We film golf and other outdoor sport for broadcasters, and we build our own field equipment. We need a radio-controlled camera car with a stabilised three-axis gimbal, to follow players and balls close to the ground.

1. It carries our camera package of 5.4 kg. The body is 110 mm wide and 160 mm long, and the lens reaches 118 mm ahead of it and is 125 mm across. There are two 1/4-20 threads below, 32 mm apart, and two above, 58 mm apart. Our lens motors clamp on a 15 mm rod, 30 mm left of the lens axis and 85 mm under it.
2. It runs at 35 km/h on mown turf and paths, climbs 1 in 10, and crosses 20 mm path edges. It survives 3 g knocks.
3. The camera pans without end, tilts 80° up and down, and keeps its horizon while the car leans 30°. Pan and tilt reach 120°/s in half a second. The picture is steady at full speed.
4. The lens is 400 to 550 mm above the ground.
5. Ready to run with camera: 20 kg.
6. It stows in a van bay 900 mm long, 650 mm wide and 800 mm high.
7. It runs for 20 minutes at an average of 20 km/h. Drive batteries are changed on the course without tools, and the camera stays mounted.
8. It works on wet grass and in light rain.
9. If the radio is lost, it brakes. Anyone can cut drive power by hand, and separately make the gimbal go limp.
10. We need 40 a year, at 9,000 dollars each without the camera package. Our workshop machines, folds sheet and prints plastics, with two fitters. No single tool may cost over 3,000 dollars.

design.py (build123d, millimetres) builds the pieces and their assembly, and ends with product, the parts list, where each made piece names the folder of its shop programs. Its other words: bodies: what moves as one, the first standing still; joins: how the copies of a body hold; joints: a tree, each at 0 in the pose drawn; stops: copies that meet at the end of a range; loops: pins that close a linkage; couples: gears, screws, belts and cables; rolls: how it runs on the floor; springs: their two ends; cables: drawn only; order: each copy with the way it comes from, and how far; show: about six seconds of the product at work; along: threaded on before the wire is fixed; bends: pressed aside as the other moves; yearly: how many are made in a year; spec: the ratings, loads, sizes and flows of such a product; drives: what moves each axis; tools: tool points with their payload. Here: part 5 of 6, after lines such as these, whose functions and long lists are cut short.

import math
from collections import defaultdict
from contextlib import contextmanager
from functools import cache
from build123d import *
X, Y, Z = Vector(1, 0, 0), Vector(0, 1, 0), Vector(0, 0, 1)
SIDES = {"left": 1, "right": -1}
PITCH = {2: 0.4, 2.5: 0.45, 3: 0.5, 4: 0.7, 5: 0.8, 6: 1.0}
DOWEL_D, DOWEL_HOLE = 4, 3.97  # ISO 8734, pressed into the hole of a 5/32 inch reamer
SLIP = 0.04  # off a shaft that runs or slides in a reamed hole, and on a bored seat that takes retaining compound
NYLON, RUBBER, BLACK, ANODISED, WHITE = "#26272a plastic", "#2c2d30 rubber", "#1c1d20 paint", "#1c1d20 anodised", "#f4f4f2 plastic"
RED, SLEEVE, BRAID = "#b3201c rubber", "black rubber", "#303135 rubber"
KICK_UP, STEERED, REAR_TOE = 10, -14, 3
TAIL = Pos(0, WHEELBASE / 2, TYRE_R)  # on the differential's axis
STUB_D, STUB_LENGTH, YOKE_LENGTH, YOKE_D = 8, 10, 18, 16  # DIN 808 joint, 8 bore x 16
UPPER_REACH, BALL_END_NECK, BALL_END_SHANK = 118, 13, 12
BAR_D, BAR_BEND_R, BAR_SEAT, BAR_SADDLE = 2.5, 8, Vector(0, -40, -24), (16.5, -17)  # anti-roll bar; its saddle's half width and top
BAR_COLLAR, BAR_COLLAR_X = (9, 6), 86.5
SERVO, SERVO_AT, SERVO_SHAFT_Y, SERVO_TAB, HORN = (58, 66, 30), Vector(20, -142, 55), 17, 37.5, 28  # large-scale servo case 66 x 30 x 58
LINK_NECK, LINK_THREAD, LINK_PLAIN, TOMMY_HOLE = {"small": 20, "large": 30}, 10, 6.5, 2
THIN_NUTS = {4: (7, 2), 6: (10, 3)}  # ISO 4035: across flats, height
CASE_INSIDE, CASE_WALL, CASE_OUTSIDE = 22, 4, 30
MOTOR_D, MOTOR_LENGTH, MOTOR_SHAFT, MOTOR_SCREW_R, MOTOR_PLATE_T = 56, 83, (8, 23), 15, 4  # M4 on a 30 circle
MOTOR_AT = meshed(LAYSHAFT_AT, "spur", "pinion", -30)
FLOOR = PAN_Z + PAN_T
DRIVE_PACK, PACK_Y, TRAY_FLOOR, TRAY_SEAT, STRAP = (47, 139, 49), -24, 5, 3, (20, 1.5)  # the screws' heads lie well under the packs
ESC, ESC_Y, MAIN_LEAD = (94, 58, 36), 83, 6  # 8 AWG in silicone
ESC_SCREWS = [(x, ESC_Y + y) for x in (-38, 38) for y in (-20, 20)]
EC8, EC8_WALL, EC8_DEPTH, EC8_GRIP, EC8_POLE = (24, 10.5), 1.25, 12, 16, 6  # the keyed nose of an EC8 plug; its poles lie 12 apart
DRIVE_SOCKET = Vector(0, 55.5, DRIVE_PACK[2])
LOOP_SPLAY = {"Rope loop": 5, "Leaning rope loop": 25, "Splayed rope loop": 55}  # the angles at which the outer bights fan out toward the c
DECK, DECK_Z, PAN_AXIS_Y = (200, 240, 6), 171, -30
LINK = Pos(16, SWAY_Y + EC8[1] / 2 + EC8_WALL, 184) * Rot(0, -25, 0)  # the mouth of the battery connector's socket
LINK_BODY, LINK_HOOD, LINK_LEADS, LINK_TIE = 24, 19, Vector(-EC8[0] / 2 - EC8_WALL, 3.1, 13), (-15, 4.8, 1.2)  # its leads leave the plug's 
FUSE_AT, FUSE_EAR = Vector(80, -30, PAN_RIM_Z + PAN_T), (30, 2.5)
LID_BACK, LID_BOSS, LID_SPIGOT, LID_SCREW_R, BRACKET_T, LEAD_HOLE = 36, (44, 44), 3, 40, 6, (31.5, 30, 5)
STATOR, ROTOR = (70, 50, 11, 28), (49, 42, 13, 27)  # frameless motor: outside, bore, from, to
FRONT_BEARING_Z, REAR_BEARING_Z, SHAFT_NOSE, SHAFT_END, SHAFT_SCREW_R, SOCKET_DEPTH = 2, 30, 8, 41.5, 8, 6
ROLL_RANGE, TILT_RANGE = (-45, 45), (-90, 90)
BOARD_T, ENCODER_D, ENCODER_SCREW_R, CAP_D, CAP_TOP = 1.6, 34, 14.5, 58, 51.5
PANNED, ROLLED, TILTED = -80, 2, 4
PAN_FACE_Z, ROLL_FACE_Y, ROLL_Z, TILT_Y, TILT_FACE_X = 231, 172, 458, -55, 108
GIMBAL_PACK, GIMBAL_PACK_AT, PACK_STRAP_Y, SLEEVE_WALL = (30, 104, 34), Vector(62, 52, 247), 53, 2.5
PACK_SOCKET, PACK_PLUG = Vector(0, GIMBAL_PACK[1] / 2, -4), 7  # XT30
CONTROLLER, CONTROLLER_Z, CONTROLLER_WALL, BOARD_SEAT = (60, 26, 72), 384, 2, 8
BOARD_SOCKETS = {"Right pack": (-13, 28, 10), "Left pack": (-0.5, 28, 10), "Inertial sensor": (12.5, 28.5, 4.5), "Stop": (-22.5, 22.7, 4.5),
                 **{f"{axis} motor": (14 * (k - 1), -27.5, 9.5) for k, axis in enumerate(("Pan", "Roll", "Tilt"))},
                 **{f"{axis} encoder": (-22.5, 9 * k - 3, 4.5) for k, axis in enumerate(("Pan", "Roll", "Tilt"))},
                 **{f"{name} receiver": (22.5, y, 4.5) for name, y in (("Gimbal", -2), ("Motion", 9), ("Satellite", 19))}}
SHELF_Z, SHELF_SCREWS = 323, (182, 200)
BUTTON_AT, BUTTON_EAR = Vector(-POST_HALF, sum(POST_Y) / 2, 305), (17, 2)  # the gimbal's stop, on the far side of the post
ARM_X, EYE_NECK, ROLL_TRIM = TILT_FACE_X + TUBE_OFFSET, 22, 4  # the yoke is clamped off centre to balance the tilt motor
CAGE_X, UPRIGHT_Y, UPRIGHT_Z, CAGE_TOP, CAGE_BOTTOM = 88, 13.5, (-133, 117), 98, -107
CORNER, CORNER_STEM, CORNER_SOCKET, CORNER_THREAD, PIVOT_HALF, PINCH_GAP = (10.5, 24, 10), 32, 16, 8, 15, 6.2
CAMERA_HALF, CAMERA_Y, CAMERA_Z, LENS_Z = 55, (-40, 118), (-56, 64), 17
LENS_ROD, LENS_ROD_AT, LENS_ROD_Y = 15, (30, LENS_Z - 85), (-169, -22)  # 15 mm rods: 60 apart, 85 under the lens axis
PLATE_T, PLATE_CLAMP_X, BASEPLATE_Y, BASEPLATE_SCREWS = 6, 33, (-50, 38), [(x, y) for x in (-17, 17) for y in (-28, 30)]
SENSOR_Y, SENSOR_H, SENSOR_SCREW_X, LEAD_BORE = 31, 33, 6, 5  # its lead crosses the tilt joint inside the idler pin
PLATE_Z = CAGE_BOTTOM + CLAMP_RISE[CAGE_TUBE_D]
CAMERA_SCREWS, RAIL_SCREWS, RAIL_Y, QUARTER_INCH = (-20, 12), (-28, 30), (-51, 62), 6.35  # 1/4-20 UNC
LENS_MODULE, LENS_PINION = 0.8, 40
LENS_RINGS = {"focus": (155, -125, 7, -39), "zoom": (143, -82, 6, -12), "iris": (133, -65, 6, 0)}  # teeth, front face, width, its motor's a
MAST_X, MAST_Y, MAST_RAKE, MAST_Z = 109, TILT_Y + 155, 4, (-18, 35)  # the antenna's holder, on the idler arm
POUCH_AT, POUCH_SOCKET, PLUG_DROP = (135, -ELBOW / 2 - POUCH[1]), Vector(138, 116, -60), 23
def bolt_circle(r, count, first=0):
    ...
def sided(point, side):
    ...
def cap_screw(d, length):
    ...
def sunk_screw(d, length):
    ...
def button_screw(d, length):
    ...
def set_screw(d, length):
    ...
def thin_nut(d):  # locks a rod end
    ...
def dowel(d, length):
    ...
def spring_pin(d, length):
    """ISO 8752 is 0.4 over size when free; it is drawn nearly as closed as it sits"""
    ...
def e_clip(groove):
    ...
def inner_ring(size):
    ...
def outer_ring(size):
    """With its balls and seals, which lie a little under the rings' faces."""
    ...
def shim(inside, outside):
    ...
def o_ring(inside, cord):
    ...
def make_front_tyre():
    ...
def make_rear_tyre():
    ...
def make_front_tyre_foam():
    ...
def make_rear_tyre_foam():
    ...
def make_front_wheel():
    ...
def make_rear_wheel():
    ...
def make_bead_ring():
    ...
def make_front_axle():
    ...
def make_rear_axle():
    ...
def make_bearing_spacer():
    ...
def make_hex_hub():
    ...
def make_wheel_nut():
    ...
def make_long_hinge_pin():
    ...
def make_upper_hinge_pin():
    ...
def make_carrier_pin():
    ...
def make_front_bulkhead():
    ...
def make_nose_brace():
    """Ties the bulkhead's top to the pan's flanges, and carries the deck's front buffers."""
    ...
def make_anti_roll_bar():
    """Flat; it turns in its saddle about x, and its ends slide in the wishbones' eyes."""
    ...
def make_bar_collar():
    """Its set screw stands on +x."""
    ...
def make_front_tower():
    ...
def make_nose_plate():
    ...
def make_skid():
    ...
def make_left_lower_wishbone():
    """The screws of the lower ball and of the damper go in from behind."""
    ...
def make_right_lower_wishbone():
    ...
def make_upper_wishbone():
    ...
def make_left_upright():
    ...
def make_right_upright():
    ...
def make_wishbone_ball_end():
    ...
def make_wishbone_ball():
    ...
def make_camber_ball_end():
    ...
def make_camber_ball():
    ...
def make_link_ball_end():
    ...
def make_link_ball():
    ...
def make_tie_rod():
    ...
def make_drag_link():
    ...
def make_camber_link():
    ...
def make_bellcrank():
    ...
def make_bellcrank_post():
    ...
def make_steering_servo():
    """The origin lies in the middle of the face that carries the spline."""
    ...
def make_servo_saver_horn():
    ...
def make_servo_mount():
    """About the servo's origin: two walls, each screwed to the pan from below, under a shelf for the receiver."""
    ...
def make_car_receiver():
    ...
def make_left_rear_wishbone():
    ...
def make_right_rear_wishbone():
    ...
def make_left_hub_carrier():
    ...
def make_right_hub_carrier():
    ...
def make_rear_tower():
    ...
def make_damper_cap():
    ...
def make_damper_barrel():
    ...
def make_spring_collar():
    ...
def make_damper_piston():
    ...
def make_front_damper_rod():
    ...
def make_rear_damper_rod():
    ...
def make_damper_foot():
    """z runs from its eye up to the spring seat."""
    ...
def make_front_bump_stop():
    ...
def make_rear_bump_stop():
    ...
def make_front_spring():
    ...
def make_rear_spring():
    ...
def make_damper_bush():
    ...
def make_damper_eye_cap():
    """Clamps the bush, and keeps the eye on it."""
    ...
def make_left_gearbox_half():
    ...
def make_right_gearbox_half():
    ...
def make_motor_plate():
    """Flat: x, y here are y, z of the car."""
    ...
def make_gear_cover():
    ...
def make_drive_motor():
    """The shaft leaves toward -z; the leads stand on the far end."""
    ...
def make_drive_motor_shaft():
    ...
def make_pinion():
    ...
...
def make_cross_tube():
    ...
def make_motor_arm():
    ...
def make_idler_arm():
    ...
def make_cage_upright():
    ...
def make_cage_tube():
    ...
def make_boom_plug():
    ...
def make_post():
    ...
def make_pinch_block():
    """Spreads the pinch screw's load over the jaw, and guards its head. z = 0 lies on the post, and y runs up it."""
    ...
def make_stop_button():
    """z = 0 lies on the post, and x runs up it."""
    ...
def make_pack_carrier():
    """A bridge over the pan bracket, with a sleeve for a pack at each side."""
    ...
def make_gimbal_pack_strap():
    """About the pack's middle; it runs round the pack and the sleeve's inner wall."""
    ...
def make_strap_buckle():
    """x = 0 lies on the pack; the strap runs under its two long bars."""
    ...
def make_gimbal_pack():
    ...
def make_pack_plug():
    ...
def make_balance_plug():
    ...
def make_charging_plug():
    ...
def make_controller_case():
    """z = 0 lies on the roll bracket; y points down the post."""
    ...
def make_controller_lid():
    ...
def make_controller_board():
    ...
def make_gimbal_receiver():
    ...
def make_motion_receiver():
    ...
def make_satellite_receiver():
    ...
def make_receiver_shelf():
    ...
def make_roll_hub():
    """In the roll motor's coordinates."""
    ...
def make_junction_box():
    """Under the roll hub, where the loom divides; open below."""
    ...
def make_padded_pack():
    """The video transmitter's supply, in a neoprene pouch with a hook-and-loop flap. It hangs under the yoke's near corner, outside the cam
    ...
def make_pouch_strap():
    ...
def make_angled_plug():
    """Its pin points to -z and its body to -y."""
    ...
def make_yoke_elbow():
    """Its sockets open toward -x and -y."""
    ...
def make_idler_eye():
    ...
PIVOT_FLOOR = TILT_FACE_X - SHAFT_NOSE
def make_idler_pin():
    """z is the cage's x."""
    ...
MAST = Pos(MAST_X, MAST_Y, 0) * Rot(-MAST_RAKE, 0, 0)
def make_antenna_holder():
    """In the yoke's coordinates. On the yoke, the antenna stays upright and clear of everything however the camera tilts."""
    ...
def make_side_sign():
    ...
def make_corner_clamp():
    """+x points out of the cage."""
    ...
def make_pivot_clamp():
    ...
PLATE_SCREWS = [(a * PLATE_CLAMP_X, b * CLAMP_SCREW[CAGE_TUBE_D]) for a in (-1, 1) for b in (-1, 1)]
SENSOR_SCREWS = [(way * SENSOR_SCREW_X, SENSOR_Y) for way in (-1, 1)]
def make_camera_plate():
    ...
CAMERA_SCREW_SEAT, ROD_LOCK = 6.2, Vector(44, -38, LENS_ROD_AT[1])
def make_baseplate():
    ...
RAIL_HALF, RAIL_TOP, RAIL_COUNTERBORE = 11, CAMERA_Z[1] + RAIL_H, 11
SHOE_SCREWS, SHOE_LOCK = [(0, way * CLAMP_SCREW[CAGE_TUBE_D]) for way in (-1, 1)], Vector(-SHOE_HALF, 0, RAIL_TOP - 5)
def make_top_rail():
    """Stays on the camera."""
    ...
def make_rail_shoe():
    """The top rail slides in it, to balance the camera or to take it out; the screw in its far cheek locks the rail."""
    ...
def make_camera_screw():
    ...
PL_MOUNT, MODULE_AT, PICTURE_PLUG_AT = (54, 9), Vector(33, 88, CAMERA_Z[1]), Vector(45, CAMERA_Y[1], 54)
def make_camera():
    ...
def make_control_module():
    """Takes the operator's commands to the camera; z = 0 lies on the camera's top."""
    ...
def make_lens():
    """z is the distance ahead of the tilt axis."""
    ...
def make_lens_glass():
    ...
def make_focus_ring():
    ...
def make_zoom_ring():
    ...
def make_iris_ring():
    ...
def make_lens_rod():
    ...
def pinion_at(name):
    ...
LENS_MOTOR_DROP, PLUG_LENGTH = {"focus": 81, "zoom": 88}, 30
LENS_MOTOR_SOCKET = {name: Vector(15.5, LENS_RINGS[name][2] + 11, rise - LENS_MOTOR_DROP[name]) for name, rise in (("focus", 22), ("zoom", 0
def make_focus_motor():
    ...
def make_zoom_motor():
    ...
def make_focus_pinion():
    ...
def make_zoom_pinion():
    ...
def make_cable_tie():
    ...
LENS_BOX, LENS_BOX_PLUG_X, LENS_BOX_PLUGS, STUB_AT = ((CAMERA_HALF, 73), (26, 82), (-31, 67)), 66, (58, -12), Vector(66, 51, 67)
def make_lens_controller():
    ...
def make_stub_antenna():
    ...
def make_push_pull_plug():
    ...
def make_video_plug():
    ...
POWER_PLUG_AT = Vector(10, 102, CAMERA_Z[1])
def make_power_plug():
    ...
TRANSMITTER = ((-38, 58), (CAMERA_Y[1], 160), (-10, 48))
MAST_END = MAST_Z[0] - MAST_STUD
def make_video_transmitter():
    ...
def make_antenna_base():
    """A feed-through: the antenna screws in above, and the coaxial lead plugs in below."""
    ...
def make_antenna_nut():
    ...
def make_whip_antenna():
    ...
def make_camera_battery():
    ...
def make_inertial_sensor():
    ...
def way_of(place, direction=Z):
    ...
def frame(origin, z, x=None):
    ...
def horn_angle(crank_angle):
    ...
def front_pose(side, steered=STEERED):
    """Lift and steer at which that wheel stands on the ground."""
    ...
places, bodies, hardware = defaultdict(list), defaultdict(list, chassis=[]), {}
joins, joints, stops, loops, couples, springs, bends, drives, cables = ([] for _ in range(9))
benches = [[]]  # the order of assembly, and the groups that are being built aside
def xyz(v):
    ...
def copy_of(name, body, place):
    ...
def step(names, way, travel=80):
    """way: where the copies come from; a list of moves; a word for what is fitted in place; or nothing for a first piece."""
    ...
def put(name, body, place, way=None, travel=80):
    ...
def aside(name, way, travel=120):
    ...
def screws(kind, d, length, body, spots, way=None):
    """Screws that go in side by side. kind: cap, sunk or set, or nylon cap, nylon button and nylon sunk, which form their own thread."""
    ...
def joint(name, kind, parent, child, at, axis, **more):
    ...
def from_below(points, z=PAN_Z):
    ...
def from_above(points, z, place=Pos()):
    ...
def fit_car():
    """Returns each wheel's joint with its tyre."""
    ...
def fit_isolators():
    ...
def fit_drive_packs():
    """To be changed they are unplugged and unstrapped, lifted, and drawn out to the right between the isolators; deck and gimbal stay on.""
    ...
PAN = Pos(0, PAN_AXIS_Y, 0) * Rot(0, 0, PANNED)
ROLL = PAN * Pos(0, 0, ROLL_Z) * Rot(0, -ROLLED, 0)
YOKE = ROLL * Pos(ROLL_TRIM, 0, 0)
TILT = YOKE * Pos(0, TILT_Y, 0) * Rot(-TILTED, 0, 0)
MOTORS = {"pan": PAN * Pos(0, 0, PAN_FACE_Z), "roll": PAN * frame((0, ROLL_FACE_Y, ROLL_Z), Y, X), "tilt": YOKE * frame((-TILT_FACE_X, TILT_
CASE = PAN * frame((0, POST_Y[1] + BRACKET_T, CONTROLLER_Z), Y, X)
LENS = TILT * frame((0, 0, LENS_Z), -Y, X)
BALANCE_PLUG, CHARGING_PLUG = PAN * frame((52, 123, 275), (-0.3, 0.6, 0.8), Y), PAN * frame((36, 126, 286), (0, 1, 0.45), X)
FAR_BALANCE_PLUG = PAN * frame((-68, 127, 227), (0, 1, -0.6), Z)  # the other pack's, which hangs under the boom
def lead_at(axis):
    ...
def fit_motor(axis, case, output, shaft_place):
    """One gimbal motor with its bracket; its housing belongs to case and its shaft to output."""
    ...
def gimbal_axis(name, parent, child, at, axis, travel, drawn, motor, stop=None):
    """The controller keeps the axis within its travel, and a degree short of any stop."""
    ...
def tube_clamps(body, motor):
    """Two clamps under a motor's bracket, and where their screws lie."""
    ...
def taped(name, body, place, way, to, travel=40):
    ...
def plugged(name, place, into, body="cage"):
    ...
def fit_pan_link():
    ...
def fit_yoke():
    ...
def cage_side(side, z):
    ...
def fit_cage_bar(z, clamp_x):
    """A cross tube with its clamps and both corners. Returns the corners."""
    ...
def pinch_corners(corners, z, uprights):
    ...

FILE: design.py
def fit_cage(motor_arm):
    up, near, uprights, pivots = way_of(TILT), way_of(TILT, X), {}, {}
    pivot_screws = lambda side: [cage_side(side, 0) * frame((-CORNER[0], 0, z), -X) for z in (-SHAFT_SCREW_R, SHAFT_SCREW_R)]
    with aside("cage", [near * -32, way_of(ROLL, -Y) * 120]):
        corners = fit_cage_bar(CAGE_BOTTOM, (-PLATE_CLAMP_X, PLATE_CLAMP_X))
        put("Camera plate", "cage", TILT * Pos(0, 0, PLATE_Z), up, 30)
        screws("sunk", 3, 25, "cage", from_above(PLATE_SCREWS, PLATE_Z + PLATE_T, TILT))
        put("Inertial sensor", "cage", TILT * Pos(0, SENSOR_Y, PLATE_Z), -up, 40)
        screws("sunk", 3, 12, "cage", from_above(SENSOR_SCREWS, PLATE_Z + PLATE_T, TILT))
        for side in SIDES.values():
            uprights[side] = [put("Cage upright", "cage", TILT * Pos(side * CAGE_X, y, UPRIGHT_Z[0]), up, 50) for y in (-UPRIGHT_Y, UPRIGHT_Y)]
            pivots[side] = put("Pivot clamp", "cage", cage_side(side, 0), up, 150)
            joins.extend([tube, pivots[side], "clamp"] for tube in uprights[side])
        pinch_corners(corners, CAGE_BOTTOM, uprights)
        put("Idler pin", "cage", TILT * frame((0, 0, 0), X, Y), near, 20)
        screws("cap", 4, 30, "cage", pivot_screws(1))
    clamps, spots = tube_clamps("yoke", MOTORS["tilt"])
    step(clamps[::-1], [way_of(ROLL, -Y) * 44, -near * 40])
    joins.extend([motor_arm, clamp, "clamp"] for clamp in clamps)
    with aside("tilt motor", -near, 40):
        motor, _ = fit_motor("tilt", "yoke", "cage", TILT * frame((-TILT_FACE_X, 0, 0), -X, Z))
    screws("cap", 4, 30, "yoke", spots)
    screws("cap", 4, 35, "cage", pivot_screws(-1))
    with aside("top bar", up, 60):
        corners = fit_cage_bar(CAGE_TOP, (0,))
        put("Rail shoe", "cage", TILT, -up, 30)
        screws("sunk", 3, 25, "cage", [TILT * spot for spot in from_below(SHOE_SCREWS, RAIL_TOP)])
    pinch_corners(corners, CAGE_TOP, uprights)  # the four corner clamps also set the camera's height in the cage
    with aside("camera", way_of(TILT, -Y), 220):
        camera = put("Camera", "cage", TILT)
        put("Baseplate", "cage", TILT, -up, 40)
        step([copy_of("Camera screw", "cage", TILT * spot) for spot in from_below([(0, y) for y in CAMERA_SCREWS], CAMERA_Z[0] - CAMERA_SCREW_SEAT)], -up, 50)
        put("Top rail", "cage", TILT, up, 30)
        step([copy_of("Camera screw", "cage", spot) for spot in from_above([(0, y) for y in RAIL_SCREWS], CAMERA_Z[1] + CAMERA_SCREW_SEAT, TILT)], up, 40)
    screws("cap", 4, 12, "cage", [TILT * spot for spot in from_below(BASEPLATE_SCREWS, PLATE_Z)], [up * -50, near * 200])
    screws("cap", 4, 8, "cage", [TILT * frame((-RAIL_HALF - 8, 0, SHOE_LOCK.Z), -X)])
    gimbal_axis("tilt", "yoke", "cage", TILT.position, -near, TILT_RANGE, TILTED, motor)
    return camera

def fit_camera_package(camera):
    up, ahead, near = way_of(TILT), way_of(TILT, -Y), way_of(TILT, X)
    lens = copy_of("Lens", "cage", LENS)
    rings = {name: copy_of(f"{name.capitalize()} ring", f"{name} ring", LENS * Rot(0, 0, angle)) for name, (*_, angle) in LENS_RINGS.items()}
    glass = copy_of("Lens glass", "cage", LENS)
    step([lens, glass, *rings.values()], ahead, 40)
    joins.append([lens, camera, "press"])  # not pressed but locked by the PL mount's breech ring
    joins.append([glass, lens, "glue"])  # the lens's own retaining ring holds its front element
    rod_copy = put("Lens rod", "cage", TILT * frame((LENS_ROD_AT[0], LENS_ROD_Y[0], LENS_ROD_AT[1]), Y), ahead, 50)
    screws("set", 4, 6, "cage", [TILT * frame(ROD_LOCK - X * (ROD_LOCK.X - LENS_ROD_AT[0] - (LENS_ROD - SLIP) / 2 - 6), X)])
    for name, travel in (("zoom", 50), ("focus", 150)):
        teeth, _, width, angle = LENS_RINGS[name]
        at = pinion_at(name)
        motor = copy_of(f"{name.capitalize()} motor", "cage", TILT * Pos(at)), copy_of(f"{name.capitalize()} pinion", f"{name} pinion", TILT * frame(at, -Y, X) * Rot(0, 0, angle + 180 / LENS_PINION))
        benches[-1].append({"put": list(motor), "turn": {"at": xyz(on(TILT, LENS_ROD_AT[0], 0, LENS_ROD_AT[1])), "axis": xyz(-ahead), "angle": 45}, "from": xyz(ahead), "travel": 130})
        joins.append([motor[0], rod_copy, "clamp"])
        plugged("Push-pull plug", TILT * frame(at + LENS_MOTOR_SOCKET[name], Z if name == "focus" else -Z), motor[0])
        if name == "zoom":
            joins.append([put("Cable tie", "cage", TILT * Pos(at + Vector(0, width + 11.5, -32)), "tied"), motor[0], "tie"])
        joint(name, "hinge", "cage", f"{name} ring", LENS.position, ahead, range=[-travel, travel])
        joint(f"{name} pinion", "hinge", "cage", f"{name} pinion", on(TILT, *at), ahead)
        couples.append({"follows": f"{name} pinion", "drive": name, "ratio": -teeth / LENS_PINION, "between": [motor[1], rings[name]]})
        drives.append({"joint": name, "by": list(motor), "rated": round(0.4 * teeth / LENS_PINION, 1), "peak": round(0.8 * teeth / LENS_PINION, 1), "speed": 2 * travel})
    joint("iris", "hinge", "cage", "iris ring", LENS.position, ahead, range=[-30, 30], holds_by=[rings["iris"], lens])
    box = taped("Lens controller", "cage", TILT, up, camera)
    put("Stub antenna", "cage", TILT * Pos(STUB_AT), up, 12)
    for z in LENS_BOX_PLUGS:
        plugged("Push-pull plug", TILT * frame((LENS_BOX_PLUG_X, LENS_BOX[1][1], z), Y), box)
    plugged("Power plug", TILT * Pos(POWER_PLUG_AT), camera)
    plugged("Control module", TILT * Pos(MODULE_AT), camera)
    taped("Video transmitter", "cage", TILT, up, camera, 80)
    plugged("Push-pull plug", TILT * frame(PICTURE_PLUG_AT, Y), camera)
    joins.append([put("Camera battery", "cage", TILT, -up, 40), camera, "glue"])  # not glued: it slides into the camera's own latching mount


def fit_antenna():
    mast = YOKE * MAST
    up = way_of(mast)
    base = put("Antenna base", "yoke", mast, up, 70)
    put("Antenna nut", "yoke", mast * Pos(0, 0, MAST_Z[0]), -up, 12)
    plugged("Video plug", mast * frame(Z * MAST_END, -Z), base, "yoke")
    put("Whip antenna", "yoke", mast * Pos(0, 0, MAST_Z[1]), up, 12)
    pack, band = put("Padded pack", "yoke", YOKE, -way_of(YOKE), 40), put("Pouch strap", "yoke", YOKE, "tied")
    joins.extend([band, held, "tie"] for held in (pack, "Cross tube-1"))
    plugged("Angled plug", YOKE * frame(POUCH_SOCKET, X, Y), pack, "yoke")


def fit_gimbal():
    with aside("gimbal", Z, 60):
        pedestal = fit_pan_link()
        fit_camera_package(fit_cage(fit_yoke()))
        fit_antenna()
    screws("cap", 5, 40, "deck", [Pos(0, PAN_AXIS_Y, DECK_Z + DECK[2]) * frame(MOUNT_PINCH, X)])
    joins.append([pedestal, "Gimbal mount-1", "clamp"])


WHEELS = fit_car()
fit_isolators()
fit_gimbal()
fit_drive_packs()


# ================================================================ wiring
def cable(d, finish, *runs):
    """runs: (body, place, points). The direction at each point is that from the one before to the one after."""
    spots = [(body, on(place, *point)) for body, place, points in runs for point in points]
    cables.append({"d": d, "finish": finish, "through": [[body, xyz(at), xyz((spots[min(k + 1, len(spots) - 1)][1] - spots[max(k - 1, 0)][1]).normalized())] for k, (body, at) in enumerate(spots)]})


def wire_car():
    lead = lambda d, finish, *points: cable(d, finish, ("chassis", Pos(), points))
    top, y, posts = FLOOR + TRAY_FLOOR + DRIVE_SOCKET.Z + EC8_GRIP, PACK_Y + DRIVE_SOCKET.Y, FLOOR + ESC[2] + 4
    inner, outer, motor = DRIVE_PACK[0] / 2 - EC8_POLE, DRIVE_PACK[0] / 2 + EC8_POLE, on(TAIL, *MOTOR_AT)
    hood = lambda way: [on(LINK, LINK_LEADS.X - out, way * LINK_LEADS.Y, LINK_LEADS.Z - sag) for out, sag in ((22, 7), (9, 1), (0, 0))]
    tail = lambda way: [on(LINK, way * EC8_POLE, 0, -LINK_BODY - out) for out in (0, 7)]
    lead(MAIN_LEAD, SLEEVE, (-outer, y, top), (-outer, y + 4, top + 12), (-28, y + 22, top + 20), (-26, 88, 124), (-24, 108, 134), (-22, 114.5, 156), *hood(1))
    lead(MAIN_LEAD, RED, (-inner, y, top), (1 - inner, y - 3, top + 12), (0, y - 8, top + 21), (inner - 1, y - 3, top + 12), (inner, y, top))
    lead(MAIN_LEAD, RED, (outer, y, top), (outer + 4, y - 5, top + 12), (56, 10, top + 13), (77, -9, top + 2), (80, -14, FUSE_AT.Z + 18))
    lead(MAIN_LEAD, RED, (80, -46, FUSE_AT.Z + 18), (74, -46, top + 6), (52, -28, top + 21), (38, 22, top + 25), (14, 60, 124), (-10, 86, 121), (-17, 103, 132), (-18, 108, 156), *hood(-1))
    lead(MAIN_LEAD, SLEEVE, *tail(-1), (32, 106, 140), (22, 96, 120), (0, 82, 108), (-26, 74, 99), (-35, ESC_Y - 10, posts))
    lead(MAIN_LEAD, RED, *tail(1), (43, 108, 146), (36, 106, 128), (16, 106, 112), (-8, 101, 106), (-28, 95, 97), (-35, ESC_Y + 10, posts))
    for k in (-1, 0, 1):
        lead(MAIN_LEAD, SLEEVE, (35, ESC_Y + 16 * k, posts), (34 + 3 * k, ESC_Y + 16 * k + 5, posts + 22 - 6 * k), (35 + 7 * k, 116 + 4 * k, 119), (45 + 3 * k, motor.Y + 10 * k - 9, 125 + 2 * k), (47, motor.Y + 10 * k, motor.Z + 32))
    lead(2.5, SLEEVE, (MOTOR_LENGTH - CASE_OUTSIDE, motor.Y - 8, motor.Z), (58, motor.Y - 14, motor.Z - 3), (57, 122, 62), (46, 118, 56), (38, ESC_Y + ESC[1] / 2, 56))
    sockets_y, sockets_z = SERVO_AT.Y + 19, SERVO_AT.Z + 26
    lead(2.5, SLEEVE, (-ESC[0] / 2, 63, 58), (-55, 54, 56), (-56, 20, 52), (-56, -70, 52), (-50, -98, 74), (-26, -106, sockets_z + 1), (-18, sockets_y, sockets_z))
    lead(2.5, SLEEVE, (SERVO_AT.X - SERVO[0], -130, SERVO_AT.Z), (-50, -126, 60), (-50, -114, 78), (-32, -102, 88), (-13, -107, sockets_z + 2), (-11, sockets_y, sockets_z))
    lead(1.2, SLEEVE, (-15, SERVO_AT.Y - 23, sockets_z), (-15, SERVO_AT.Y - 33, sockets_z + 6), (-15, SERVO_AT.Y - 38, sockets_z + 34))  # the receiver's aerial, which ends free


def motor_leads(axis, body, phases, encoder):
    """From the stator through the lid, and from the encoder under its cap; the points that follow are in the motor's coordinates."""
    x, y = lead_at(axis)
    cable(3.5, SLEEVE, (body, MOTORS[axis], [(x, y, STATOR[3]), (x, y, LID_BACK - 1), (x, y, LID_BACK + BRACKET_T + 2), *phases]))
    cable(2.5, SLEEVE, (body, MOTORS[axis], [(0, 16, LID_BOSS[1] + BOARD_T + 1.5), (0, CAP_D / 2 - 4, LID_BOSS[1] + 2), *encoder]))


def socket(name):
    x, y, height = BOARD_SOCKETS[name]
    return x, y, BOARD_SEAT + BOARD_T + height


def to_board(d, name, outside, inside):
    """A lead that ends in its plug on the controller board."""
    cable(d, SLEEVE, ("boom", PAN, outside), ("boom", CASE, [*inside, socket(name)]))


def wire_gimbal():
    boom, cage = (lambda d, finish, *points: cable(d, finish, ("boom", PAN, points))), (lambda d, finish, *points: cable(d, finish, ("cage", TILT, points)))
    to_pan, rear = ([(24, 27, 52), (13, 44, 53), (2, 58, 51)], [(0, 42, 47), (-2, 58, 50)]), GIMBAL_PACK_AT.Y + GIMBAL_PACK[1] / 2
    pan_loom, tilt_loom = (0, 26, 21), (12, -35, 21.5)  # where they split, just inside the controller's two windows
    motor_leads("pan", "boom", *to_pan)
    motor_leads("tilt", "yoke", *to_pan)
    motor_leads("roll", "boom", [(0, 31, 51), (0, 33, 59)], [(-5, 29.5, 48.5), (-7, 34, 59)])
    to_board(3.5, "Roll motor", [], [(0, -41, 17), (0, -34, 21.5)])
    to_board(2.5, "Roll encoder", [], [(-7, -40, 17), (-7, -31, 21), (-7, -18, 19), (-16, -2, 22), (-21.5, 4.5, 18.5)])
    cable(6, BRAID, ("boom", PAN, [(0, 58, 281.5), (0, 90, 279), (0, 122, 270), (-12, 154, 268), (-21, 180, 268), (-19, 207, 271), (-6, 230, 283), (0, 241, 303), (0, 238, 326), (0, 233, 346)]), ("boom", CASE, [pan_loom]))
    to_board(3.5, "Pan motor", [], [pan_loom, (-3, 10, 22), (-10, -10, 22.5), (-14, -22, 21)])
    to_board(2.5, "Pan encoder", [], [pan_loom, (-4, 16, 22.5), (-14, 4, 22), (-21, -2, 19)])
    to_board(3.5, "Tilt motor", [], [tilt_loom, (13.5, -30, 22.5)])
    to_board(2.5, "Tilt encoder", [], [tilt_loom, (8, -24, 23), (2, -8, 19), (-10, 8, 18.5), (-19, 14, 19)])
    left, right = (sided(GIMBAL_PACK_AT, side) + PACK_SOCKET + Y * PACK_PLUG for side in SIDES.values())
    to_board(4, "Left pack", [left, (54, rear + 21, 240), (20, 137, 235), (-12, 150, 236), (-24, 173, 248), (-23.5, 205, 260), (-8, 218, 279), (4, 224, 299), (0, 229, 324)], [(-4, 38, 22)])
    to_board(2.2, "Stop", [BUTTON_AT + Vector(-9, 12, 0), (-25, 213, 308), (-22, 228, 322), (-15, 234, 338)], [(-15, 31, 22.5), (-19, 23, 20)])
    to_board(4, "Right pack", [right, (-56, rear + 26, 245), (-30, 170, 258), (-28, 205, 272), (-16, 222, 292), (-13, 230, 324)], [(-13, 38, 22)])
    to_board(2.2, "Satellite receiver", [(22, 206, SHELF_Z - 14), (22, 222, 306), (19, 232, 316), (14, 234, 336)], [(13, 30, 22.5), (16, 24, 22), (21, 20, 19)])
    to_board(2.2, "Gimbal receiver", [(37, 220, 366), (35, 222, 348), (25, 226, 337), (14, 231, 343)], [(11, 28, 22), (13, 14, 22.5), (18, 3, 21.5), (22, -1.5, 18)])
    to_board(2.2, "Motion receiver", [(51, 220, 440), (47, 233, 440), (32, 242, 436), (14, 243, 431), (6, 238, 423)], [(5, -30, 23.5), (5, -20, 23.5), (14, -3, 23), (22, 8.5, 18)])
    boom(1.2, "#b9bcc0 rubber", (49, 208, 417), (50, 204, 398), (52, 190, 386))
    for x, finish in ((-3, RED), (0, WHITE), (3, WHITE)):
        cable(1.6, finish, ("boom", PAN, [(66 + x, rear, 250), (64 + x, rear + 6, 253), (57, rear + 11 + x / 2, 264)]), ("boom", BALANCE_PLUG, [(x, 0, -6), (x, 0, 0)]))
        cable(1.6, finish, ("boom", PAN, [(-70, rear, 246 + x), (-70, rear + 6, 243 + x), (-69, rear + 11, 236.5 + x)]), ("boom", FAR_BALANCE_PLUG, [(x, 0, -7), (x, 0, 0)]))
    for x, finish in ((1.2, RED), (-1.2, SLEEVE)):
        cable(2, finish, ("boom", PAN, [(56 + x, rear, 252), (54 + x, rear + 6, 256), (44 + x, rear + 11, 272)]), ("boom", CHARGING_PLUG, [(x, 0, -6), (x, 0, 0)]))
    cable(5, BRAID, ("boom", CASE, [tilt_loom]), ("boom", PAN, [(16, 234, 427), (27, 225, 433), (36, 215, 441), (38, 213, 452), (38, 222, 463), (34, 237, 473), (28, 241, 487), (20, 229, 501)]),  # it crosses the roll joint in a free loop
          ("yoke", ROLL, [(10, 203, 52), (0, 176, 53)]),
          ("yoke", YOKE, [(-16, 156, 48), (-32, 145, 34), (-62, 146, 19), (-104, 142, 20), (-127, 114, 19), (-136, 72, 19), (-156, 44, 14), (-160, 22, 4), (-TILT_FACE_X - 50.5, TILT_Y + 58, 0)]))
    cable(3, SLEEVE, ("cage", TILT, [(0, SENSOR_Y, PLATE_Z - SENSOR_H), (5, 27, -139), (22, 11, -142), (40, -9, -143), (48, -26, -138), (50, -40, -120), (68, -34, -84), (75, -26, -48), (75.5, -16, -12), (75.5, -6, -1),
                                     (80, 0, 0), (PIVOT_FLOOR, 0, 0), (ARM_X + 12, 0, 0)]),  # through the idler pin, on the tilt axis
          ("yoke", YOKE, [(ARM_X + 18, TILT_Y, 0), (151, TILT_Y + 2, 12), (146, TILT_Y + 10, 23), (137, TILT_Y + 30, 19), (130, 20, 14.5), (130, 76, 15), (130, MAST_Y, 17), (126, 130, 18), (106, 145, 18), (82, 149, 16.5), (62, 160, 5), (50, 158, -22)]),
          ("yoke", ROLL, [(32, 152, -37), (14, 153, -37), (5, 154, -46), (4, 152, -57)]),  # tied in the junction box; 125 mm hang free from there to the post, and full roll needs 100
          ("boom", PAN, [(8, 141, 394), (14, 124, 390), (12, 126, 377), (4, 141, 364), (-8, 158, 355), (-21, 176, 356), (-21, 202, 342), (-17, 222, 332), (-6, 232, 332), (5, 233, 342)]), ("boom", CASE, [(10, 33, 20), socket("Inertial sensor")]))
    bight = [(-28, -113), (-48, -116), (-78, -111), (-104, -99), (-126, -74)]  # the antenna's lead hangs in a loop to a tie beside the tilt axis
    cable(5, SLEEVE, ("yoke", YOKE * MAST, [(0, 0, MAST_END - 56), (0, -2, -91), (0, -11, -104), *((1, y, z) for y, z in bight)]),
          ("cage", TILT, [(109, 11, -37), (101, 1, -27), (CAGE_X, 0, -26), (74, 3, -37), (62, 30, -41), (59, 80, -40), (60, 112, -32), (57, 122, -21), (54, 124, TRANSMITTER[2][0])]))
    cable(3, SLEEVE, ("yoke", YOKE, [POUCH_SOCKET + Vector(5, 0, -PLUG_DROP), (139, 113, -91), (126, 101, -96)]), ("yoke", YOKE * MAST, [(6, -13, -105), *((5.5, y, z) for y, z in bight)]),  # the transmitter's supply runs with it
          ("cage", TILT, [(113.5, 11, -39), (103, 0, -31.5), (CAGE_X, 0, -31), (75, 3, -42), (62, 30, -46), (59, 80, -45), (60, 114, -37), (57, 128, -24), (54, 131, TRANSMITTER[2][0])]))
    tips = {name: pinion_at(name) + LENS_MOTOR_SOCKET[name] + Z * (way * PLUG_LENGTH) for name, way in (("focus", 1), ("zoom", -1))}
    box_y = LENS_BOX[1][1] + PLUG_LENGTH
    cage(4, SLEEVE, tips["focus"], (78, -103, -50), (92, -90, -52), (100, -74, -76), (99, -62, -100), (86, -46, -110), (70, -32, -97), (66, -4, -86), (63, 24, -83), (64, 55, -81), (68, 86, -73), (72, 114, -56), (72, 130, -32),
         (72, 124, -16), (LENS_BOX_PLUG_X, box_y, LENS_BOX_PLUGS[1]))
    cage(4, SLEEVE, tips["zoom"], (87, -59, -139), (83, -44, -145), (70, -36, -138), (60, -38, -116), (59, -30, -88), (60, 0, -72), (60, 44, -62), (60, 84, -46), (60, 100, -10), (66, 108, 20), (73, 126, 40), (72, 124, 55),
         (LENS_BOX_PLUG_X, box_y, LENS_BOX_PLUGS[0]))
    cage(4, SLEEVE, PICTURE_PLUG_AT + Y * PLUG_LENGTH, (39, 158, 55), (24, 159, 58), (10, 152, 57), (4, 146, TRANSMITTER[2][1]))  # from the camera to the transmitter
    cage(2.5, SLEEVE, MODULE_AT + Vector(0, 15, 3), (34, 114, 69), (37, 128, 68), (30, 137, 65), (21, 131, 66), (24, 122, 67), (28, 124, 60), (28, 128, TRANSMITTER[2][1]))  # its return channel, to the control module
    cage(3.5, SLEEVE, (30, 130, -72), (36, 130, -84), (40, 120, -96), (40, 104, -97), (38, 92, -89), (38, 100, -83))
    cage(4, SLEEVE, POWER_PLUG_AT + Vector(0, -27, 17), (13, 64, 82), (24, 56, 86), (44, 58, 84), (58, 67, 78), (62, 72, LENS_BOX[2][1]))


wire_car()
wire_gimbal()


def steered_to(angle):
    """Steering turns the leaning kingpins, so the front wishbones give a little."""
    return {"steering": round(horn_angle(-angle) - horn_angle(-STEERED), 1),
            **{f"{name} front suspension": round(front_pose(side, angle)[0] - front_pose(side)[0], 2) for name, side in SIDES.items()},
            **{f"{name} rear suspension": 0 for name in SIDES}}


SHOW = [{"move": {**steered_to(0), "drive": 120, "pan": 80, "tilt": -12, "focus": 60}, "seconds": 1.5},
        {"move": {**steered_to(20), "drive": 360, "pan": 190, "tilt": 45, "camera roll": 22, "zoom": 40, "isolator": -6}, "seconds": 2},
        {"move": {**steered_to(0), "drive": 560, "pan": 80, "tilt": -50, "camera roll": -22, "focus": -90, "isolator": 4}, "seconds": 1.7},
        {"move": {**steered_to(STEERED), "drive": 720, "pan": 0, "tilt": 0, "camera roll": 0, "focus": 0, "zoom": 0, "isolator": 0}, "seconds": 1.3}]


def copies(name, piece):
    return [place * piece for place in places[name]]


if __name__ == "__main__":
    assembly = Compound(children=[
        *copies("Chassis pan", make_chassis_pan()),  # Chassis pan
        *copies("Right gearbox half", make_right_gearbox_half()),  # Right gearbox half
        *copies("Differential cup", make_differential_cup()),  # Differential cup
        *copies("Output seal", o_ring(8, 1.5)),  # Output seal
        *copies("Output shaft", make_output_shaft()),  # Output shaft
        *copies("Side bevel", make_side_bevel()),  # Side bevel
        *copies("Spider bevel", make_spider_bevel()),  # Spider bevel
        *copies("Spider shim", shim(DOWEL_D, 8)),  # Spider shim
        *copies("Output shim", shim(STUB_D, 14)),  # Output shim
        *copies("Ring gear", make_ring_gear()),  # Ring gear
        *copies("Idler gear", make_idler_gear()),  # Idler gear
        *copies("Layshaft", make_layshaft()),  # Layshaft
        *copies("Left gearbox half", make_left_gearbox_half()),  # Left gearbox half
        *copies("Motor plate", make_motor_plate()),  # Motor plate
        *copies("Drive motor", make_drive_motor()),  # Drive motor
        *copies("Drive motor shaft", make_drive_motor_shaft()),  # Drive motor shaft
        *copies("Pinion", make_pinion()),  # Pinion
        *copies("Spur gear", make_spur_gear()),  # Spur gear
        *copies("Gear cover", make_gear_cover()),  # Gear cover
        *copies("Front bulkhead", make_front_bulkhead()),  # Front bulkhead
        *copies("Nose brace", make_nose_brace()),  # Nose brace
        *copies("Anti-roll bar", make_anti_roll_bar()),  # Anti-roll bar
        *copies("Bar collar", make_bar_collar()),  # Bar collar
        *copies("Rear tower", make_rear_tower()),  # Rear tower
        *copies("Bellcrank post", make_bellcrank_post()),  # Bellcrank post
        *copies("Bellcrank", make_bellcrank()),  # Bellcrank
        *copies("Servo mount", make_servo_mount()),  # Servo mount
        *copies("Steering servo", make_steering_servo()),  # Steering servo
        *copies("Servo saver horn", make_servo_saver_horn()),  # Servo saver horn
        *copies("Drag link", make_drag_link()),  # Drag link
        *copies("Link ball end", make_link_ball_end()),  # Link ball end
        *copies("Link ball", make_link_ball()),  # Link ball
        *copies("Left-hand link ball end", make_link_ball_end()),  # Left-hand link ball end
        *copies("Left-hand link ball", make_link_ball()),  # Left-hand link ball
        *copies("Car receiver", make_car_receiver()),  # Car receiver
        *copies("Left lower wishbone", make_left_lower_wishbone()),  # Left lower wishbone
        *copies("Long hinge pin", make_long_hinge_pin()),  # Long hinge pin
        *copies("Left upright", make_left_upright()),  # Left upright
        *copies("Wishbone ball end", make_wishbone_ball_end()),  # Wishbone ball end
        *copies("Wishbone ball", make_wishbone_ball()),  # Wishbone ball
        *copies("Bearing spacer", make_bearing_spacer()),  # Bearing spacer
        *copies("Front axle", make_front_axle()),  # Front axle
        *copies("Hex hub", make_hex_hub()),  # Hex hub
        *copies("Tie rod", make_tie_rod()),  # Tie rod
        *copies("Upper wishbone", make_upper_wishbone()),  # Upper wishbone
        *copies("Upper hinge pin", make_upper_hinge_pin()),  # Upper hinge pin
        *copies("Right lower wishbone", make_right_lower_wishbone()),  # Right lower wishbone
        *copies("Right upright", make_right_upright()),  # Right upright
        *copies("Front tower", make_front_tower()),  # Front tower
        *copies("Nose plate", make_nose_plate()),  # Nose plate
        *copies("Damper barrel", make_damper_barrel()),  # Damper barrel
        *copies("Damper seal", o_ring(6, 2)),  # Damper seal
        *copies("Front damper rod", make_front_damper_rod()),  # Front damper rod
        *copies("Damper piston", make_damper_piston()),  # Damper piston
        *copies("Spring collar", make_spring_collar()),  # Spring collar
        *copies("Cap seal", o_ring(16, 1)),  # Cap seal
        *copies("Damper cap", make_damper_cap()),  # Damper cap
        *copies("Front bump stop", make_front_bump_stop()),  # Front bump stop
        *copies("Front spring", make_front_spring()),  # Front spring
        *copies("Damper foot", make_damper_foot()),  # Damper foot
        *copies("Damper bush", make_damper_bush()),  # Damper bush
        *copies("Damper eye cap", make_damper_eye_cap()),  # Damper eye cap
        *copies("Half shaft yoke", make_half_shaft_yoke()),  # Half shaft yoke
        *copies("Half shaft cross", make_half_shaft_cross()),  # Half shaft cross
        *copies("Half shaft sleeve", make_half_shaft_sleeve()),  # Half shaft sleeve
        *copies("Half shaft spline", make_half_shaft_spline()),  # Half shaft spline
        *copies("Left hub carrier", make_left_hub_carrier()),  # Left hub carrier
        *copies("Rear axle", make_rear_axle()),  # Rear axle
        *copies("Left rear wishbone", make_left_rear_wishbone()),  # Left rear wishbone
        *copies("Carrier pin", make_carrier_pin()),  # Carrier pin
        *copies("Camber link", make_camber_link()),  # Camber link
        *copies("Camber ball end", make_camber_ball_end()),  # Camber ball end
        *copies("Camber ball", make_camber_ball()),  # Camber ball
        *copies("Left-hand camber ball end", make_camber_ball_end()),  # Left-hand camber ball end
        *copies("Left-hand camber ball", make_camber_ball()),  # Left-hand camber ball
        *copies("Rear damper rod", make_rear_damper_rod()),  # Rear damper rod
        *copies("Rear bump stop", make_rear_bump_stop()),  # Rear bump stop
        *copies("Rear spring", make_rear_spring()),  # Rear spring
        *copies("Right hub carrier", make_right_hub_carrier()),  # Right hub carrier
        *copies("Right rear wishbone", make_right_rear_wishbone()),  # Right rear wishbone
        *copies("Skid", make_skid()),  # Skid
        *copies("Speed controller", make_speed_controller()),  # Speed controller
        *copies("Battery tray", make_battery_tray()),  # Battery tray
        *copies("Drive pack", make_drive_pack()),  # Drive pack
        *copies("Drive plug", make_drive_plug()),  # Drive plug
        *copies("Drive pack strap", make_drive_pack_strap()),  # Drive pack strap
        *copies("Left outrigger", make_left_outrigger()),  # Left outrigger
        *copies("Right outrigger", make_right_outrigger()),  # Right outrigger
        *copies("Main fuse", make_main_fuse()),  # Main fuse
        *copies("Link bridge", make_link_bridge()),  # Link bridge
        *copies("Link socket", make_link_socket()),  # Link socket
        *copies("Link tie", make_link_tie()),  # Link tie
        *copies("Deck buffer", make_deck_buffer()),  # Deck buffer
        *copies("Foam guard", make_foam_guard()),  # Foam guard
        *copies("Battery link", make_battery_link()),  # Battery link
        *copies("Foam block", make_foam_block()),  # Foam block
        *copies("Front wheel", make_front_wheel()),  # Front wheel
        *copies("Front tyre foam", make_front_tyre_foam()),  # Front tyre foam
        *copies("Front tyre", make_front_tyre()),  # Front tyre
        *copies("Bead ring", make_bead_ring()),  # Bead ring
        *copies("Wheel nut", make_wheel_nut()),  # Wheel nut
        *copies("Rear wheel", make_rear_wheel()),  # Rear wheel
        *copies("Rear tyre foam", make_rear_tyre_foam()),  # Rear tyre foam
        *copies("Rear tyre", make_rear_tyre()),  # Rear tyre
        *copies("Deck wedge", make_deck_wedge()),  # Deck wedge

        *copies("Rope bar", make_rope_bar()),  # Rope bar
        *copies("Rope loop", rope_loop("Rope loop")),  # Rope loop
        *copies("Leaning rope loop", rope_loop("Leaning rope loop")),  # Leaning rope loop
        *copies("Splayed rope loop", rope_loop("Splayed rope loop")),  # Splayed rope loop
        *copies("Deck", make_deck()),  # Deck
        *copies("Gimbal mount", make_gimbal_mount()),  # Gimbal mount
        *copies("Motor housing", make_motor_housing()),  # Motor housing
        *copies("Wave washer", make_wave_washer()),  # Wave washer
        *copies("Stop sleeve", make_stop_sleeve()),  # Stop sleeve
        *copies("Stator", make_stator()),  # Stator
        *copies("Motor shaft", make_motor_shaft()),  # Motor shaft
        *copies("Rotor", make_rotor()),  # Rotor
        *copies("Encoder magnet", make_encoder_magnet()),  # Encoder magnet
        *copies("Motor lid", make_motor_lid()),  # Motor lid
        *copies("Motor bracket", make_motor_bracket()),  # Motor bracket
        *copies("Cable bush", make_cable_bush()),  # Cable bush
        *copies("Encoder board", make_encoder_board()),  # Encoder board
        *copies("Encoder cap", make_encoder_cap()),  # Encoder cap
        *copies("Pedestal", make_pedestal()),  # Pedestal
        *copies("Tube clamp", make_tube_clamp()),  # Tube clamp
        *copies("Boom", make_boom()),  # Boom
        *copies("Pack carrier", make_pack_carrier()),  # Pack carrier
        *copies("Gimbal pack", make_gimbal_pack()),  # Gimbal pack
        *copies("Gimbal pack strap", make_gimbal_pack_strap()),  # Gimbal pack strap
        *copies("Strap buckle", make_strap_buckle()),  # Strap buckle
        *copies("Pack plug", make_pack_plug()),  # Pack plug
        *copies("Balance plug", make_balance_plug()),  # Balance plug
        *copies("Charging plug", make_charging_plug()),  # Charging plug
        *copies("Post", make_post()),  # Post
        *copies("Pinch block", make_pinch_block()),  # Pinch block
        *copies("Stop button", make_stop_button()),  # Stop button
        *copies("Boom plug", make_boom_plug()),  # Boom plug
        *copies("Receiver shelf", make_receiver_shelf()),  # Receiver shelf
        *copies("Satellite receiver", make_satellite_receiver()),  # Satellite receiver
        *copies("Roll bracket", make_roll_bracket()),  # Roll bracket
        *copies("Roll housing", make_roll_housing()),  # Roll housing
        *copies("Roll lid", make_roll_lid()),  # Roll lid
        *copies("Roll cover", make_roll_cover()),  # Roll cover
        *copies("Controller case", make_controller_case()),  # Controller case
        *copies("Controller board", make_controller_board()),  # Controller board
        *copies("Controller lid", make_controller_lid()),  # Controller lid
        *copies("Gimbal receiver", make_gimbal_receiver()),  # Gimbal receiver
        *copies("Motion receiver", make_motion_receiver()),  # Motion receiver
        *copies("Roll hub", make_roll_hub()),  # Roll hub
        *copies("Yoke clamp", make_yoke_clamp()),  # Yoke clamp
        *copies("Junction box", make_junction_box()),  # Junction box
        *copies("Cross tube", make_cross_tube()),  # Cross tube
        *copies("Yoke elbow", make_yoke_elbow()),  # Yoke elbow
        *copies("Idler arm", make_idler_arm()),  # Idler arm
        *copies("Motor arm", make_motor_arm()),  # Motor arm
        *copies("Idler eye", make_idler_eye()),  # Idler eye
        *copies("Antenna holder", make_antenna_holder()),  # Antenna holder
        *copies("Side sign", make_side_sign()),  # Side sign
        *copies("Cage tube", make_cage_tube()),  # Cage tube
        *copies("Cage clamp", make_cage_clamp()),  # Cage clamp
        *copies("Corner clamp", make_corner_clamp()),  # Corner clamp
        *copies("Camera plate", make_camera_plate()),  # Camera plate
        *copies("Inertial sensor", make_inertial_sensor()),  # Inertial sensor
        *copies("Cage upright", make_cage_upright()),  # Cage upright
        *copies("Pivot clamp", make_pivot_clamp()),  # Pivot clamp
        *copies("Idler pin", make_idler_pin()),  # Idler pin
        *copies("Camera", make_camera()),  # Camera
        *copies("Baseplate", make_baseplate()),  # Baseplate
        *copies("Camera screw", make_camera_screw()),  # Camera screw
        *copies("Top rail", make_top_rail()),  # Top rail
        *copies("Rail shoe", make_rail_shoe()),  # Rail shoe
        *copies("Lens", make_lens()),  # Lens
        *copies("Focus ring", make_focus_ring()),  # Focus ring
        *copies("Zoom ring", make_zoom_ring()),  # Zoom ring
        *copies("Iris ring", make_iris_ring()),  # Iris ring
        *copies("Lens glass", make_lens_glass()),  # Lens glass
        *copies("Lens rod", make_lens_rod()),  # Lens rod
        *copies("Zoom motor", make_zoom_motor()),  # Zoom motor
        *copies("Zoom pinion", make_zoom_pinion()),  # Zoom pinion
        *copies("Push-pull plug", make_push_pull_plug()),  # Push-pull plug
        *copies("Cable tie", make_cable_tie()),  # Cable tie
        *copies("Focus motor", make_focus_motor()),  # Focus motor
        *copies("Focus pinion", make_focus_pinion()),  # Focus pinion
        *copies("Lens controller", make_lens_controller()),  # Lens controller
        *copies("Stub antenna", make_stub_antenna()),  # Stub antenna
        *copies("Power plug", make_power_plug()),  # Power plug
        *copies("Control module", make_control_module()),  # Control module
        *copies("Camera battery", make_camera_battery()),  # Camera battery
        *copies("Video transmitter", make_video_transmitter()),  # Video transmitter
        *copies("Video plug", make_video_plug()),  # Video plug
        *copies("Antenna base", make_antenna_base()),  # Antenna base
        *copies("Antenna nut", make_antenna_nut()),  # Antenna nut
        *copies("Whip antenna", make_whip_antenna()),  # Whip antenna
        *copies("Padded pack", make_padded_pack()),  # Padded pack
        *copies("Pouch strap", make_pouch_strap()),  # Pouch strap
        *copies("Angled plug", make_angled_plug()),  # Angled plug
        *copies("Bearing 6800 inner ring", inner_ring("6800")),  # Bearing 6800 inner ring
        *copies("Bearing 6800 outer ring", outer_ring("6800")),  # Bearing 6800 outer ring
        *copies("Bearing 6803 inner ring", inner_ring("6803")),  # Bearing 6803 inner ring
        *copies("Bearing 6803 outer ring", outer_ring("6803")),  # Bearing 6803 outer ring
        *copies("Bearing 6901 inner ring", inner_ring("6901")),  # Bearing 6901 inner ring
        *copies("Bearing 6901 outer ring", outer_ring("6901")),  # Bearing 6901 outer ring
        *copies("Bearing 6904 inner ring", inner_ring("6904")),  # Bearing 6904 inner ring
        *copies("Bearing 6904 outer ring", outer_ring("6904")),  # Bearing 6904 outer ring
        *copies("Bearing 6905 inner ring", inner_ring("6905")),  # Bearing 6905 inner ring
        *copies("Bearing 6905 outer ring", outer_ring("6905")),  # Bearing 6905 outer ring
        *copies("Button screw for plastics 5x35", button_screw(5, 35)),  # Button screw for plastics 5x35
        *copies("Cap screw M2.5x8", cap_screw(2.5, 8)),  # Cap screw M2.5x8
        *copies("Cap screw M3x12", cap_screw(3, 12)),  # Cap screw M3x12
        *copies("Cap screw M3x14", cap_screw(3, 14)),  # Cap screw M3x14
        *copies("Cap screw M3x6", cap_screw(3, 6)),  # Cap screw M3x6
        *copies("Cap screw M3x8", cap_screw(3, 8)),  # Cap screw M3x8
        *copies("Cap screw M4x10", cap_screw(4, 10)),  # Cap screw M4x10
        *copies("Cap screw M4x12", cap_screw(4, 12)),  # Cap screw M4x12
        *copies("Cap screw M4x20", cap_screw(4, 20)),  # Cap screw M4x20
        *copies("Cap screw M4x30", cap_screw(4, 30)),  # Cap screw M4x30
        *copies("Cap screw M4x35", cap_screw(4, 35)),  # Cap screw M4x35
        *copies("Cap screw M4x8", cap_screw(4, 8)),  # Cap screw M4x8
        *copies("Cap screw M5x16", cap_screw(5, 16)),  # Cap screw M5x16
        *copies("Cap screw M5x30", cap_screw(5, 30)),  # Cap screw M5x30
        *copies("Cap screw M5x40", cap_screw(5, 40)),  # Cap screw M5x40
        *copies("Cap screw for plastics 2.5x25", cap_screw(2.5, 25)),  # Cap screw for plastics 2.5x25
        *copies("Cap screw for plastics 2.5x8", cap_screw(2.5, 8)),  # Cap screw for plastics 2.5x8
        *copies("Cap screw for plastics 4x12", cap_screw(4, 12)),  # Cap screw for plastics 4x12
        *copies("Cap screw for plastics 4x16", cap_screw(4, 16)),  # Cap screw for plastics 4x16
        *copies("Cap screw for plastics 4x20", cap_screw(4, 20)),  # Cap screw for plastics 4x20
        *copies("Cap screw for plastics 4x25", cap_screw(4, 25)),  # Cap screw for plastics 4x25
        *copies("Cap screw for plastics 5x20", cap_screw(5, 20)),  # Cap screw for plastics 5x20
        *copies("Cap screw for plastics 5x25", cap_screw(5, 25)),  # Cap screw for plastics 5x25
        *copies("Cap screw for plastics 5x30", cap_screw(5, 30)),  # Cap screw for plastics 5x30
        *copies("Cap screw for plastics 5x40", cap_screw(5, 40)),  # Cap screw for plastics 5x40
        *copies("Countersunk screw M3x12", sunk_screw(3, 12)),  # Countersunk screw M3x12
        *copies("Countersunk screw M3x16", sunk_screw(3, 16)),  # Countersunk screw M3x16
        *copies("Countersunk screw M3x25", sunk_screw(3, 25)),  # Countersunk screw M3x25
        *copies("Countersunk screw M3x6", sunk_screw(3, 6)),  # Countersunk screw M3x6
        *copies("Countersunk screw M3x8", sunk_screw(3, 8)),  # Countersunk screw M3x8
        *copies("Countersunk screw M4x12", sunk_screw(4, 12)),  # Countersunk screw M4x12
        *copies("Countersunk screw M4x14", sunk_screw(4, 14)),  # Countersunk screw M4x14
        *copies("Countersunk screw M4x16", sunk_screw(4, 16)),  # Countersunk screw M4x16
        *copies("Countersunk screw for plastics 4x12", sunk_screw(4, 12)),  # Countersunk screw for plastics 4x12
        *copies("Countersunk screw for plastics 4x16", sunk_screw(4, 16)),  # Countersunk screw for plastics 4x16
        *copies("Dowel 4x12", dowel(4, 12)),  # Dowel 4x12
        *copies("Dowel 4x16", dowel(4, 16)),  # Dowel 4x16
        *copies("Dowel 4x45", dowel(4, 45)),  # Dowel 4x45
        *copies("E-clip 4", e_clip(4)),  # E-clip 4
        *copies("E-clip 5", e_clip(5)),  # E-clip 5
        *copies("Lock nut M4", thin_nut(4)),  # Lock nut M4
        *copies("Lock nut M6", thin_nut(6)),  # Lock nut M6
        *copies("Left-hand lock nut M4", thin_nut(4)),  # Left-hand lock nut M4
        *copies("Left-hand lock nut M6", thin_nut(6)),  # Left-hand lock nut M6
        *copies("Set screw M3x4", set_screw(3, 4)),  # Set screw M3x4
        *copies("Set screw M4x5", set_screw(4, 5)),  # Set screw M4x5
        *copies("Set screw M4x6", set_screw(4, 6)),  # Set screw M4x6
        *copies("Spring pin 3x14", spring_pin(3, 14)),  # Spring pin 3x14
        *copies("Spring pin 3x16", spring_pin(3, 16)),  # Spring pin 3x16
        *copies("Spring pin 3x24", spring_pin(3, 24)),  # Spring pin 3x24
        *copies("Spring pin 4x22", spring_pin(4, 22)),  # Spring pin 4x22
    ])

ALUMINIUM, STRONG_ALUMINIUM, SHEET = "aluminium 6061-T6", "aluminium 7075-T6", "aluminium 5052-H32"
STEEL, STAINLESS, BRASS, ACETAL = "alloy steel 42CrMo4", "stainless steel 303", "brass C360", "acetal (POM)"


def made(material, finish, *names, **more):
    return {name: {"folder": name.lower().replace(" ", "_").replace("-", "_"), "material": material, "finish": finish, **more} for name in names}


def unit(what, finish, material, grams, **more):
    """A bought unit; grams gives each of its pieces with its mass."""
    return {name: {"bought": what, "finish": finish, "material": material, **({"grams": g} if g else {}), **more} for name, g in grams.items()}


def thread(male, d, pitch, start, end):
    return {"male": male, "d": d, "pitch": pitch, "from": xyz(start), "to": xyz(end)}


def sockets(d, spots, way, depth):
    return [thread(False, d, PITCH[d], Vector(p), Vector(p) + way * depth) for p in spots]


def rod_end_thread(size):
    d = 6 if size == "large" else 4
    return [thread(False, d, PITCH[d], X * LINK_NECK[size], X * (LINK_NECK[size] - LINK_THREAD - 1))]


pieces = {
    **made("PA12", NYLON, "Front wheel", "Rear wheel", "Bead ring", "Front bulkhead", "Front tower", "Skid", "Left lower wishbone", "Right lower wishbone", "Upper wishbone",
           "Left upright", "Right upright", "Bellcrank", "Servo mount", "Left rear wishbone", "Right rear wishbone", "Left hub carrier", "Right hub carrier", "Rear tower",
           "Left gearbox half", "Right gearbox half", "Gear cover", "Battery tray", "Deck wedge", "Encoder cap", "Pack carrier", "Controller case", "Controller lid", "Junction box", "Receiver shelf",
           "Nose brace", "Link bridge", "Roll cover"),
    **made("PA12", WHITE, "Antenna holder"),
    **made("rubber NR", RUBBER, "Front tyre", "Rear tyre"),
    **made(STEEL, "blackened steel", "Front axle", "Rear axle", "Pinion", "Spur gear", "Layshaft", "Idler gear", "Ring gear", "Output shaft"),
    **made(STAINLESS, "stainless steel", "Long hinge pin", "Upper hinge pin", "Carrier pin", "Tie rod", "Drag link", "Camber link", "Bellcrank post", "Front damper rod", "Rear damper rod", "Idler pin"),
    **made(BRASS, "brass", "Damper bush"),
    **made(ACETAL, "black plastic", "Damper piston"),
    **made(ALUMINIUM, ANODISED, "Bearing spacer", "Hex hub", "Wheel nut", "Damper cap", "Spring collar", "Damper foot", "Differential cup", "Motor plate", "Deck", "Gimbal mount", "Pedestal",
           "Motor housing", "Motor lid", "Roll housing", "Roll lid", "Motor shaft", "Tube clamp", "Post", "Pinch block", "Roll hub", "Yoke elbow", "Idler eye", "Pivot clamp", "Corner clamp", "Cage clamp",
           "Camera plate", "Baseplate", "Top rail", "Rail shoe", "Yoke clamp", "Damper eye cap"),
    **made(STRONG_ALUMINIUM, ANODISED, "Motor bracket", "Roll bracket"),
    **made(ALUMINIUM, "#6d6a62 anodised", "Damper barrel"),
    **made(SHEET, ANODISED, "Chassis pan", "Left outrigger", "Right outrigger"),
    **made("spring steel", "#18181a paint", "Front spring", "Rear spring"),
    **made("spring steel", "steel", "Anti-roll bar", flexible=True),
    **made("acrylic", WHITE, "Nose plate", "Side sign"),
    **made("foam", "#2f3032 plastic", "Foam guard", "Foam block"),
    **made("FR4", "green", "Controller board", "Encoder board"),
    **unit("closed-cell foam strip for a 170 x 60 tyre", "grey plastic", "foam", {"Front tyre foam": 0}),
    **unit("closed-cell foam strip for a 170 x 80 tyre", "grey plastic", "foam", {"Rear tyre foam": 0}),
    **unit("rubber buffer sleeve 6 x 12, short", RUBBER, "rubber NBR", {"Front bump stop": 0}),
    **unit("rubber buffer sleeve 6 x 12, long", RUBBER, "rubber NBR", {"Rear bump stop": 0}),
    **unit("set collar 2.5 x 9 x 6, tapped M3", "chrome", "brass C360", {"Bar collar": 0}, threads=sockets(3, [X * (BAR_COLLAR[0] / 2)], -X, (BAR_COLLAR[0] - BAR_D) / 2)),
    "Damper seal": {"bought": "ORING 6x2"},
    "Cap seal": {"bought": "ORING 16x1"},
    "Output seal": {"bought": "ORING 8x1.5"},
    **unit("high-angle rod end, M6 male, 5 bore", "#3a3b3e paint", STEEL, {"Wishbone ball end": 11}, threads=[thread(True, 6, -1, X * BALL_END_NECK, X * (BALL_END_NECK + BALL_END_SHANK))]),
    **unit("high-angle rod end, M6 male, 5 bore", "blackened steel", STEEL, {"Wishbone ball": 9}),
    **unit("high-angle rod end, M6 female, 5 bore", NYLON, "PA6-GF30", {"Camber ball end": 4}, threads=rod_end_thread("large")),
    **unit("high-angle rod end, M6 female, 5 bore", "blackened steel", STEEL, {"Camber ball": 9}),
    **unit("high-angle rod end, M4 female, 4 bore", NYLON, "PA6-GF30", {"Link ball end": 1.5}, threads=rod_end_thread("small")),
    **unit("high-angle rod end, M4 female, 4 bore", "blackened steel", STEEL, {"Link ball": 3}),
    **unit("high-angle rod end, M6 female left-hand, 5 bore", NYLON, "PA6-GF30", {"Left-hand camber ball end": 4}, threads=rod_end_thread("large")),
    **unit("high-angle rod end, M6 female left-hand, 5 bore", "blackened steel", STEEL, {"Left-hand camber ball": 9}),
    **unit("high-angle rod end, M4 female left-hand, 4 bore", NYLON, "PA6-GF30", {"Left-hand link ball end": 1.5}, threads=rod_end_thread("small")),
    **unit("high-angle rod end, M4 female left-hand, 4 bore", "blackened steel", STEEL, {"Left-hand link ball": 3}),
    **{f"Left-hand lock nut M{d}": {"bought": f"thin nut ISO 4035 M{d} left-hand", "material": "stainless steel 304", "finish": "stainless steel", "threads": sockets(d, [(0, 0, 0)], Z, height)}
       for d, (_, height) in THIN_NUTS.items()},
    **unit("shim ring DIN 988 4 x 8 x 0.5", "steel", "spring steel", {"Spider shim": 0}),
    **unit("shim ring DIN 988 8 x 14 x 0.5", "steel", "spring steel", {"Output shim": 0}),
    **unit("telescopic double universal joint shaft DIN 808, 8 bore x 16", "blackened steel", STEEL, {"Half shaft yoke": 14, "Half shaft cross": 2, "Half shaft sleeve": 42, "Half shaft spline": 36}),
    **unit("steel bevel gear, module 1.5, 16 teeth", "steel", STEEL, {"Side bevel": 0}),
    **unit("steel bevel gear, module 1.5, 10 teeth", "steel", STEEL, {"Spider bevel": 0}),
    **unit("sensored brushless motor 56 x 83, 800 rpm/V, 29.6 V 100 A", BLACK, ALUMINIUM, {"Drive motor": 880}, threads=sockets(4, bolt_circle(MOTOR_SCREW_R, 4, 45), Z, 9)),
    **unit("sensored brushless motor 56 x 83, 800 rpm/V, 29.6 V 100 A", "steel", STEEL, {"Drive motor shaft": 17}),
    **unit("large-scale servo 7.4 V 5.4 N m with servo-saver horn", "black plastic", "PA6-GF30", {"Steering servo": 195}),
    **unit("large-scale servo 7.4 V 5.4 N m with servo-saver horn", BLACK, ALUMINIUM, {"Servo saver horn": 25}, threads=sockets(4, [(10, 0, HORN)], -X, 8)),
    **unit("brushless speed controller 29.6 V 200 A with phase-current limit, fan, brake and 7.4 V 6 A regulator", "black plastic", "PA6-GF30", {"Speed controller": 340},
           threads=sockets(3, [(x, y - ESC_Y) for x, y in ESC_SCREWS], Z, 7)),
    **unit("2.4 GHz surface receiver 7.4 V with failsafe", "black plastic", "ABS", {"Car receiver": 20}),
    **unit("lithium polymer pack 14.8 V 77 Wh with protection, thermistor, keyed EC8 socket and balance socket", "black plastic", "ABS", {"Drive pack": 620}),
    **unit("hook-and-loop strap 20 x 400", "black plastic", "fabric", {"Drive pack strap": 11}, flexible=True),  # 297 go round, and the rest overlaps; it is drawn as one band
    **unit("bolt-down fuse 58 V 125 A in its holder", "black plastic", "PA6-GF30", {"Main fuse": 40}),
    **unit("EC8 plug, 170 A, 250 A for a minute", "#24309a plastic", "PA6", {"Drive plug": 18}),
    **unit("EC8 plug with an angled hood, 170 A, 250 A for a minute", "#24309a plastic", "PA6", {"Battery link": 22}),
    **unit("EC8 in-line socket, 170 A, 250 A for a minute", "#24309a plastic", "PA6", {"Link socket": 20}),
    **unit("cable tie 4.8 x 120", "black plastic", "PA6", {"Link tie": 0}, flexible=True),
    **unit("cellular polyurethane buffer 25 x 20 x 20, 500 N at half its height", RUBBER, "foam", {"Deck buffer": 5}),
    **unit("wire-rope isolator, three loops of 4.8 stainless rope, 30 N at 6 Hz", "#c9c6bb paint", "stainless steel 316", dict.fromkeys(LOOP_SPLAY, 26)),
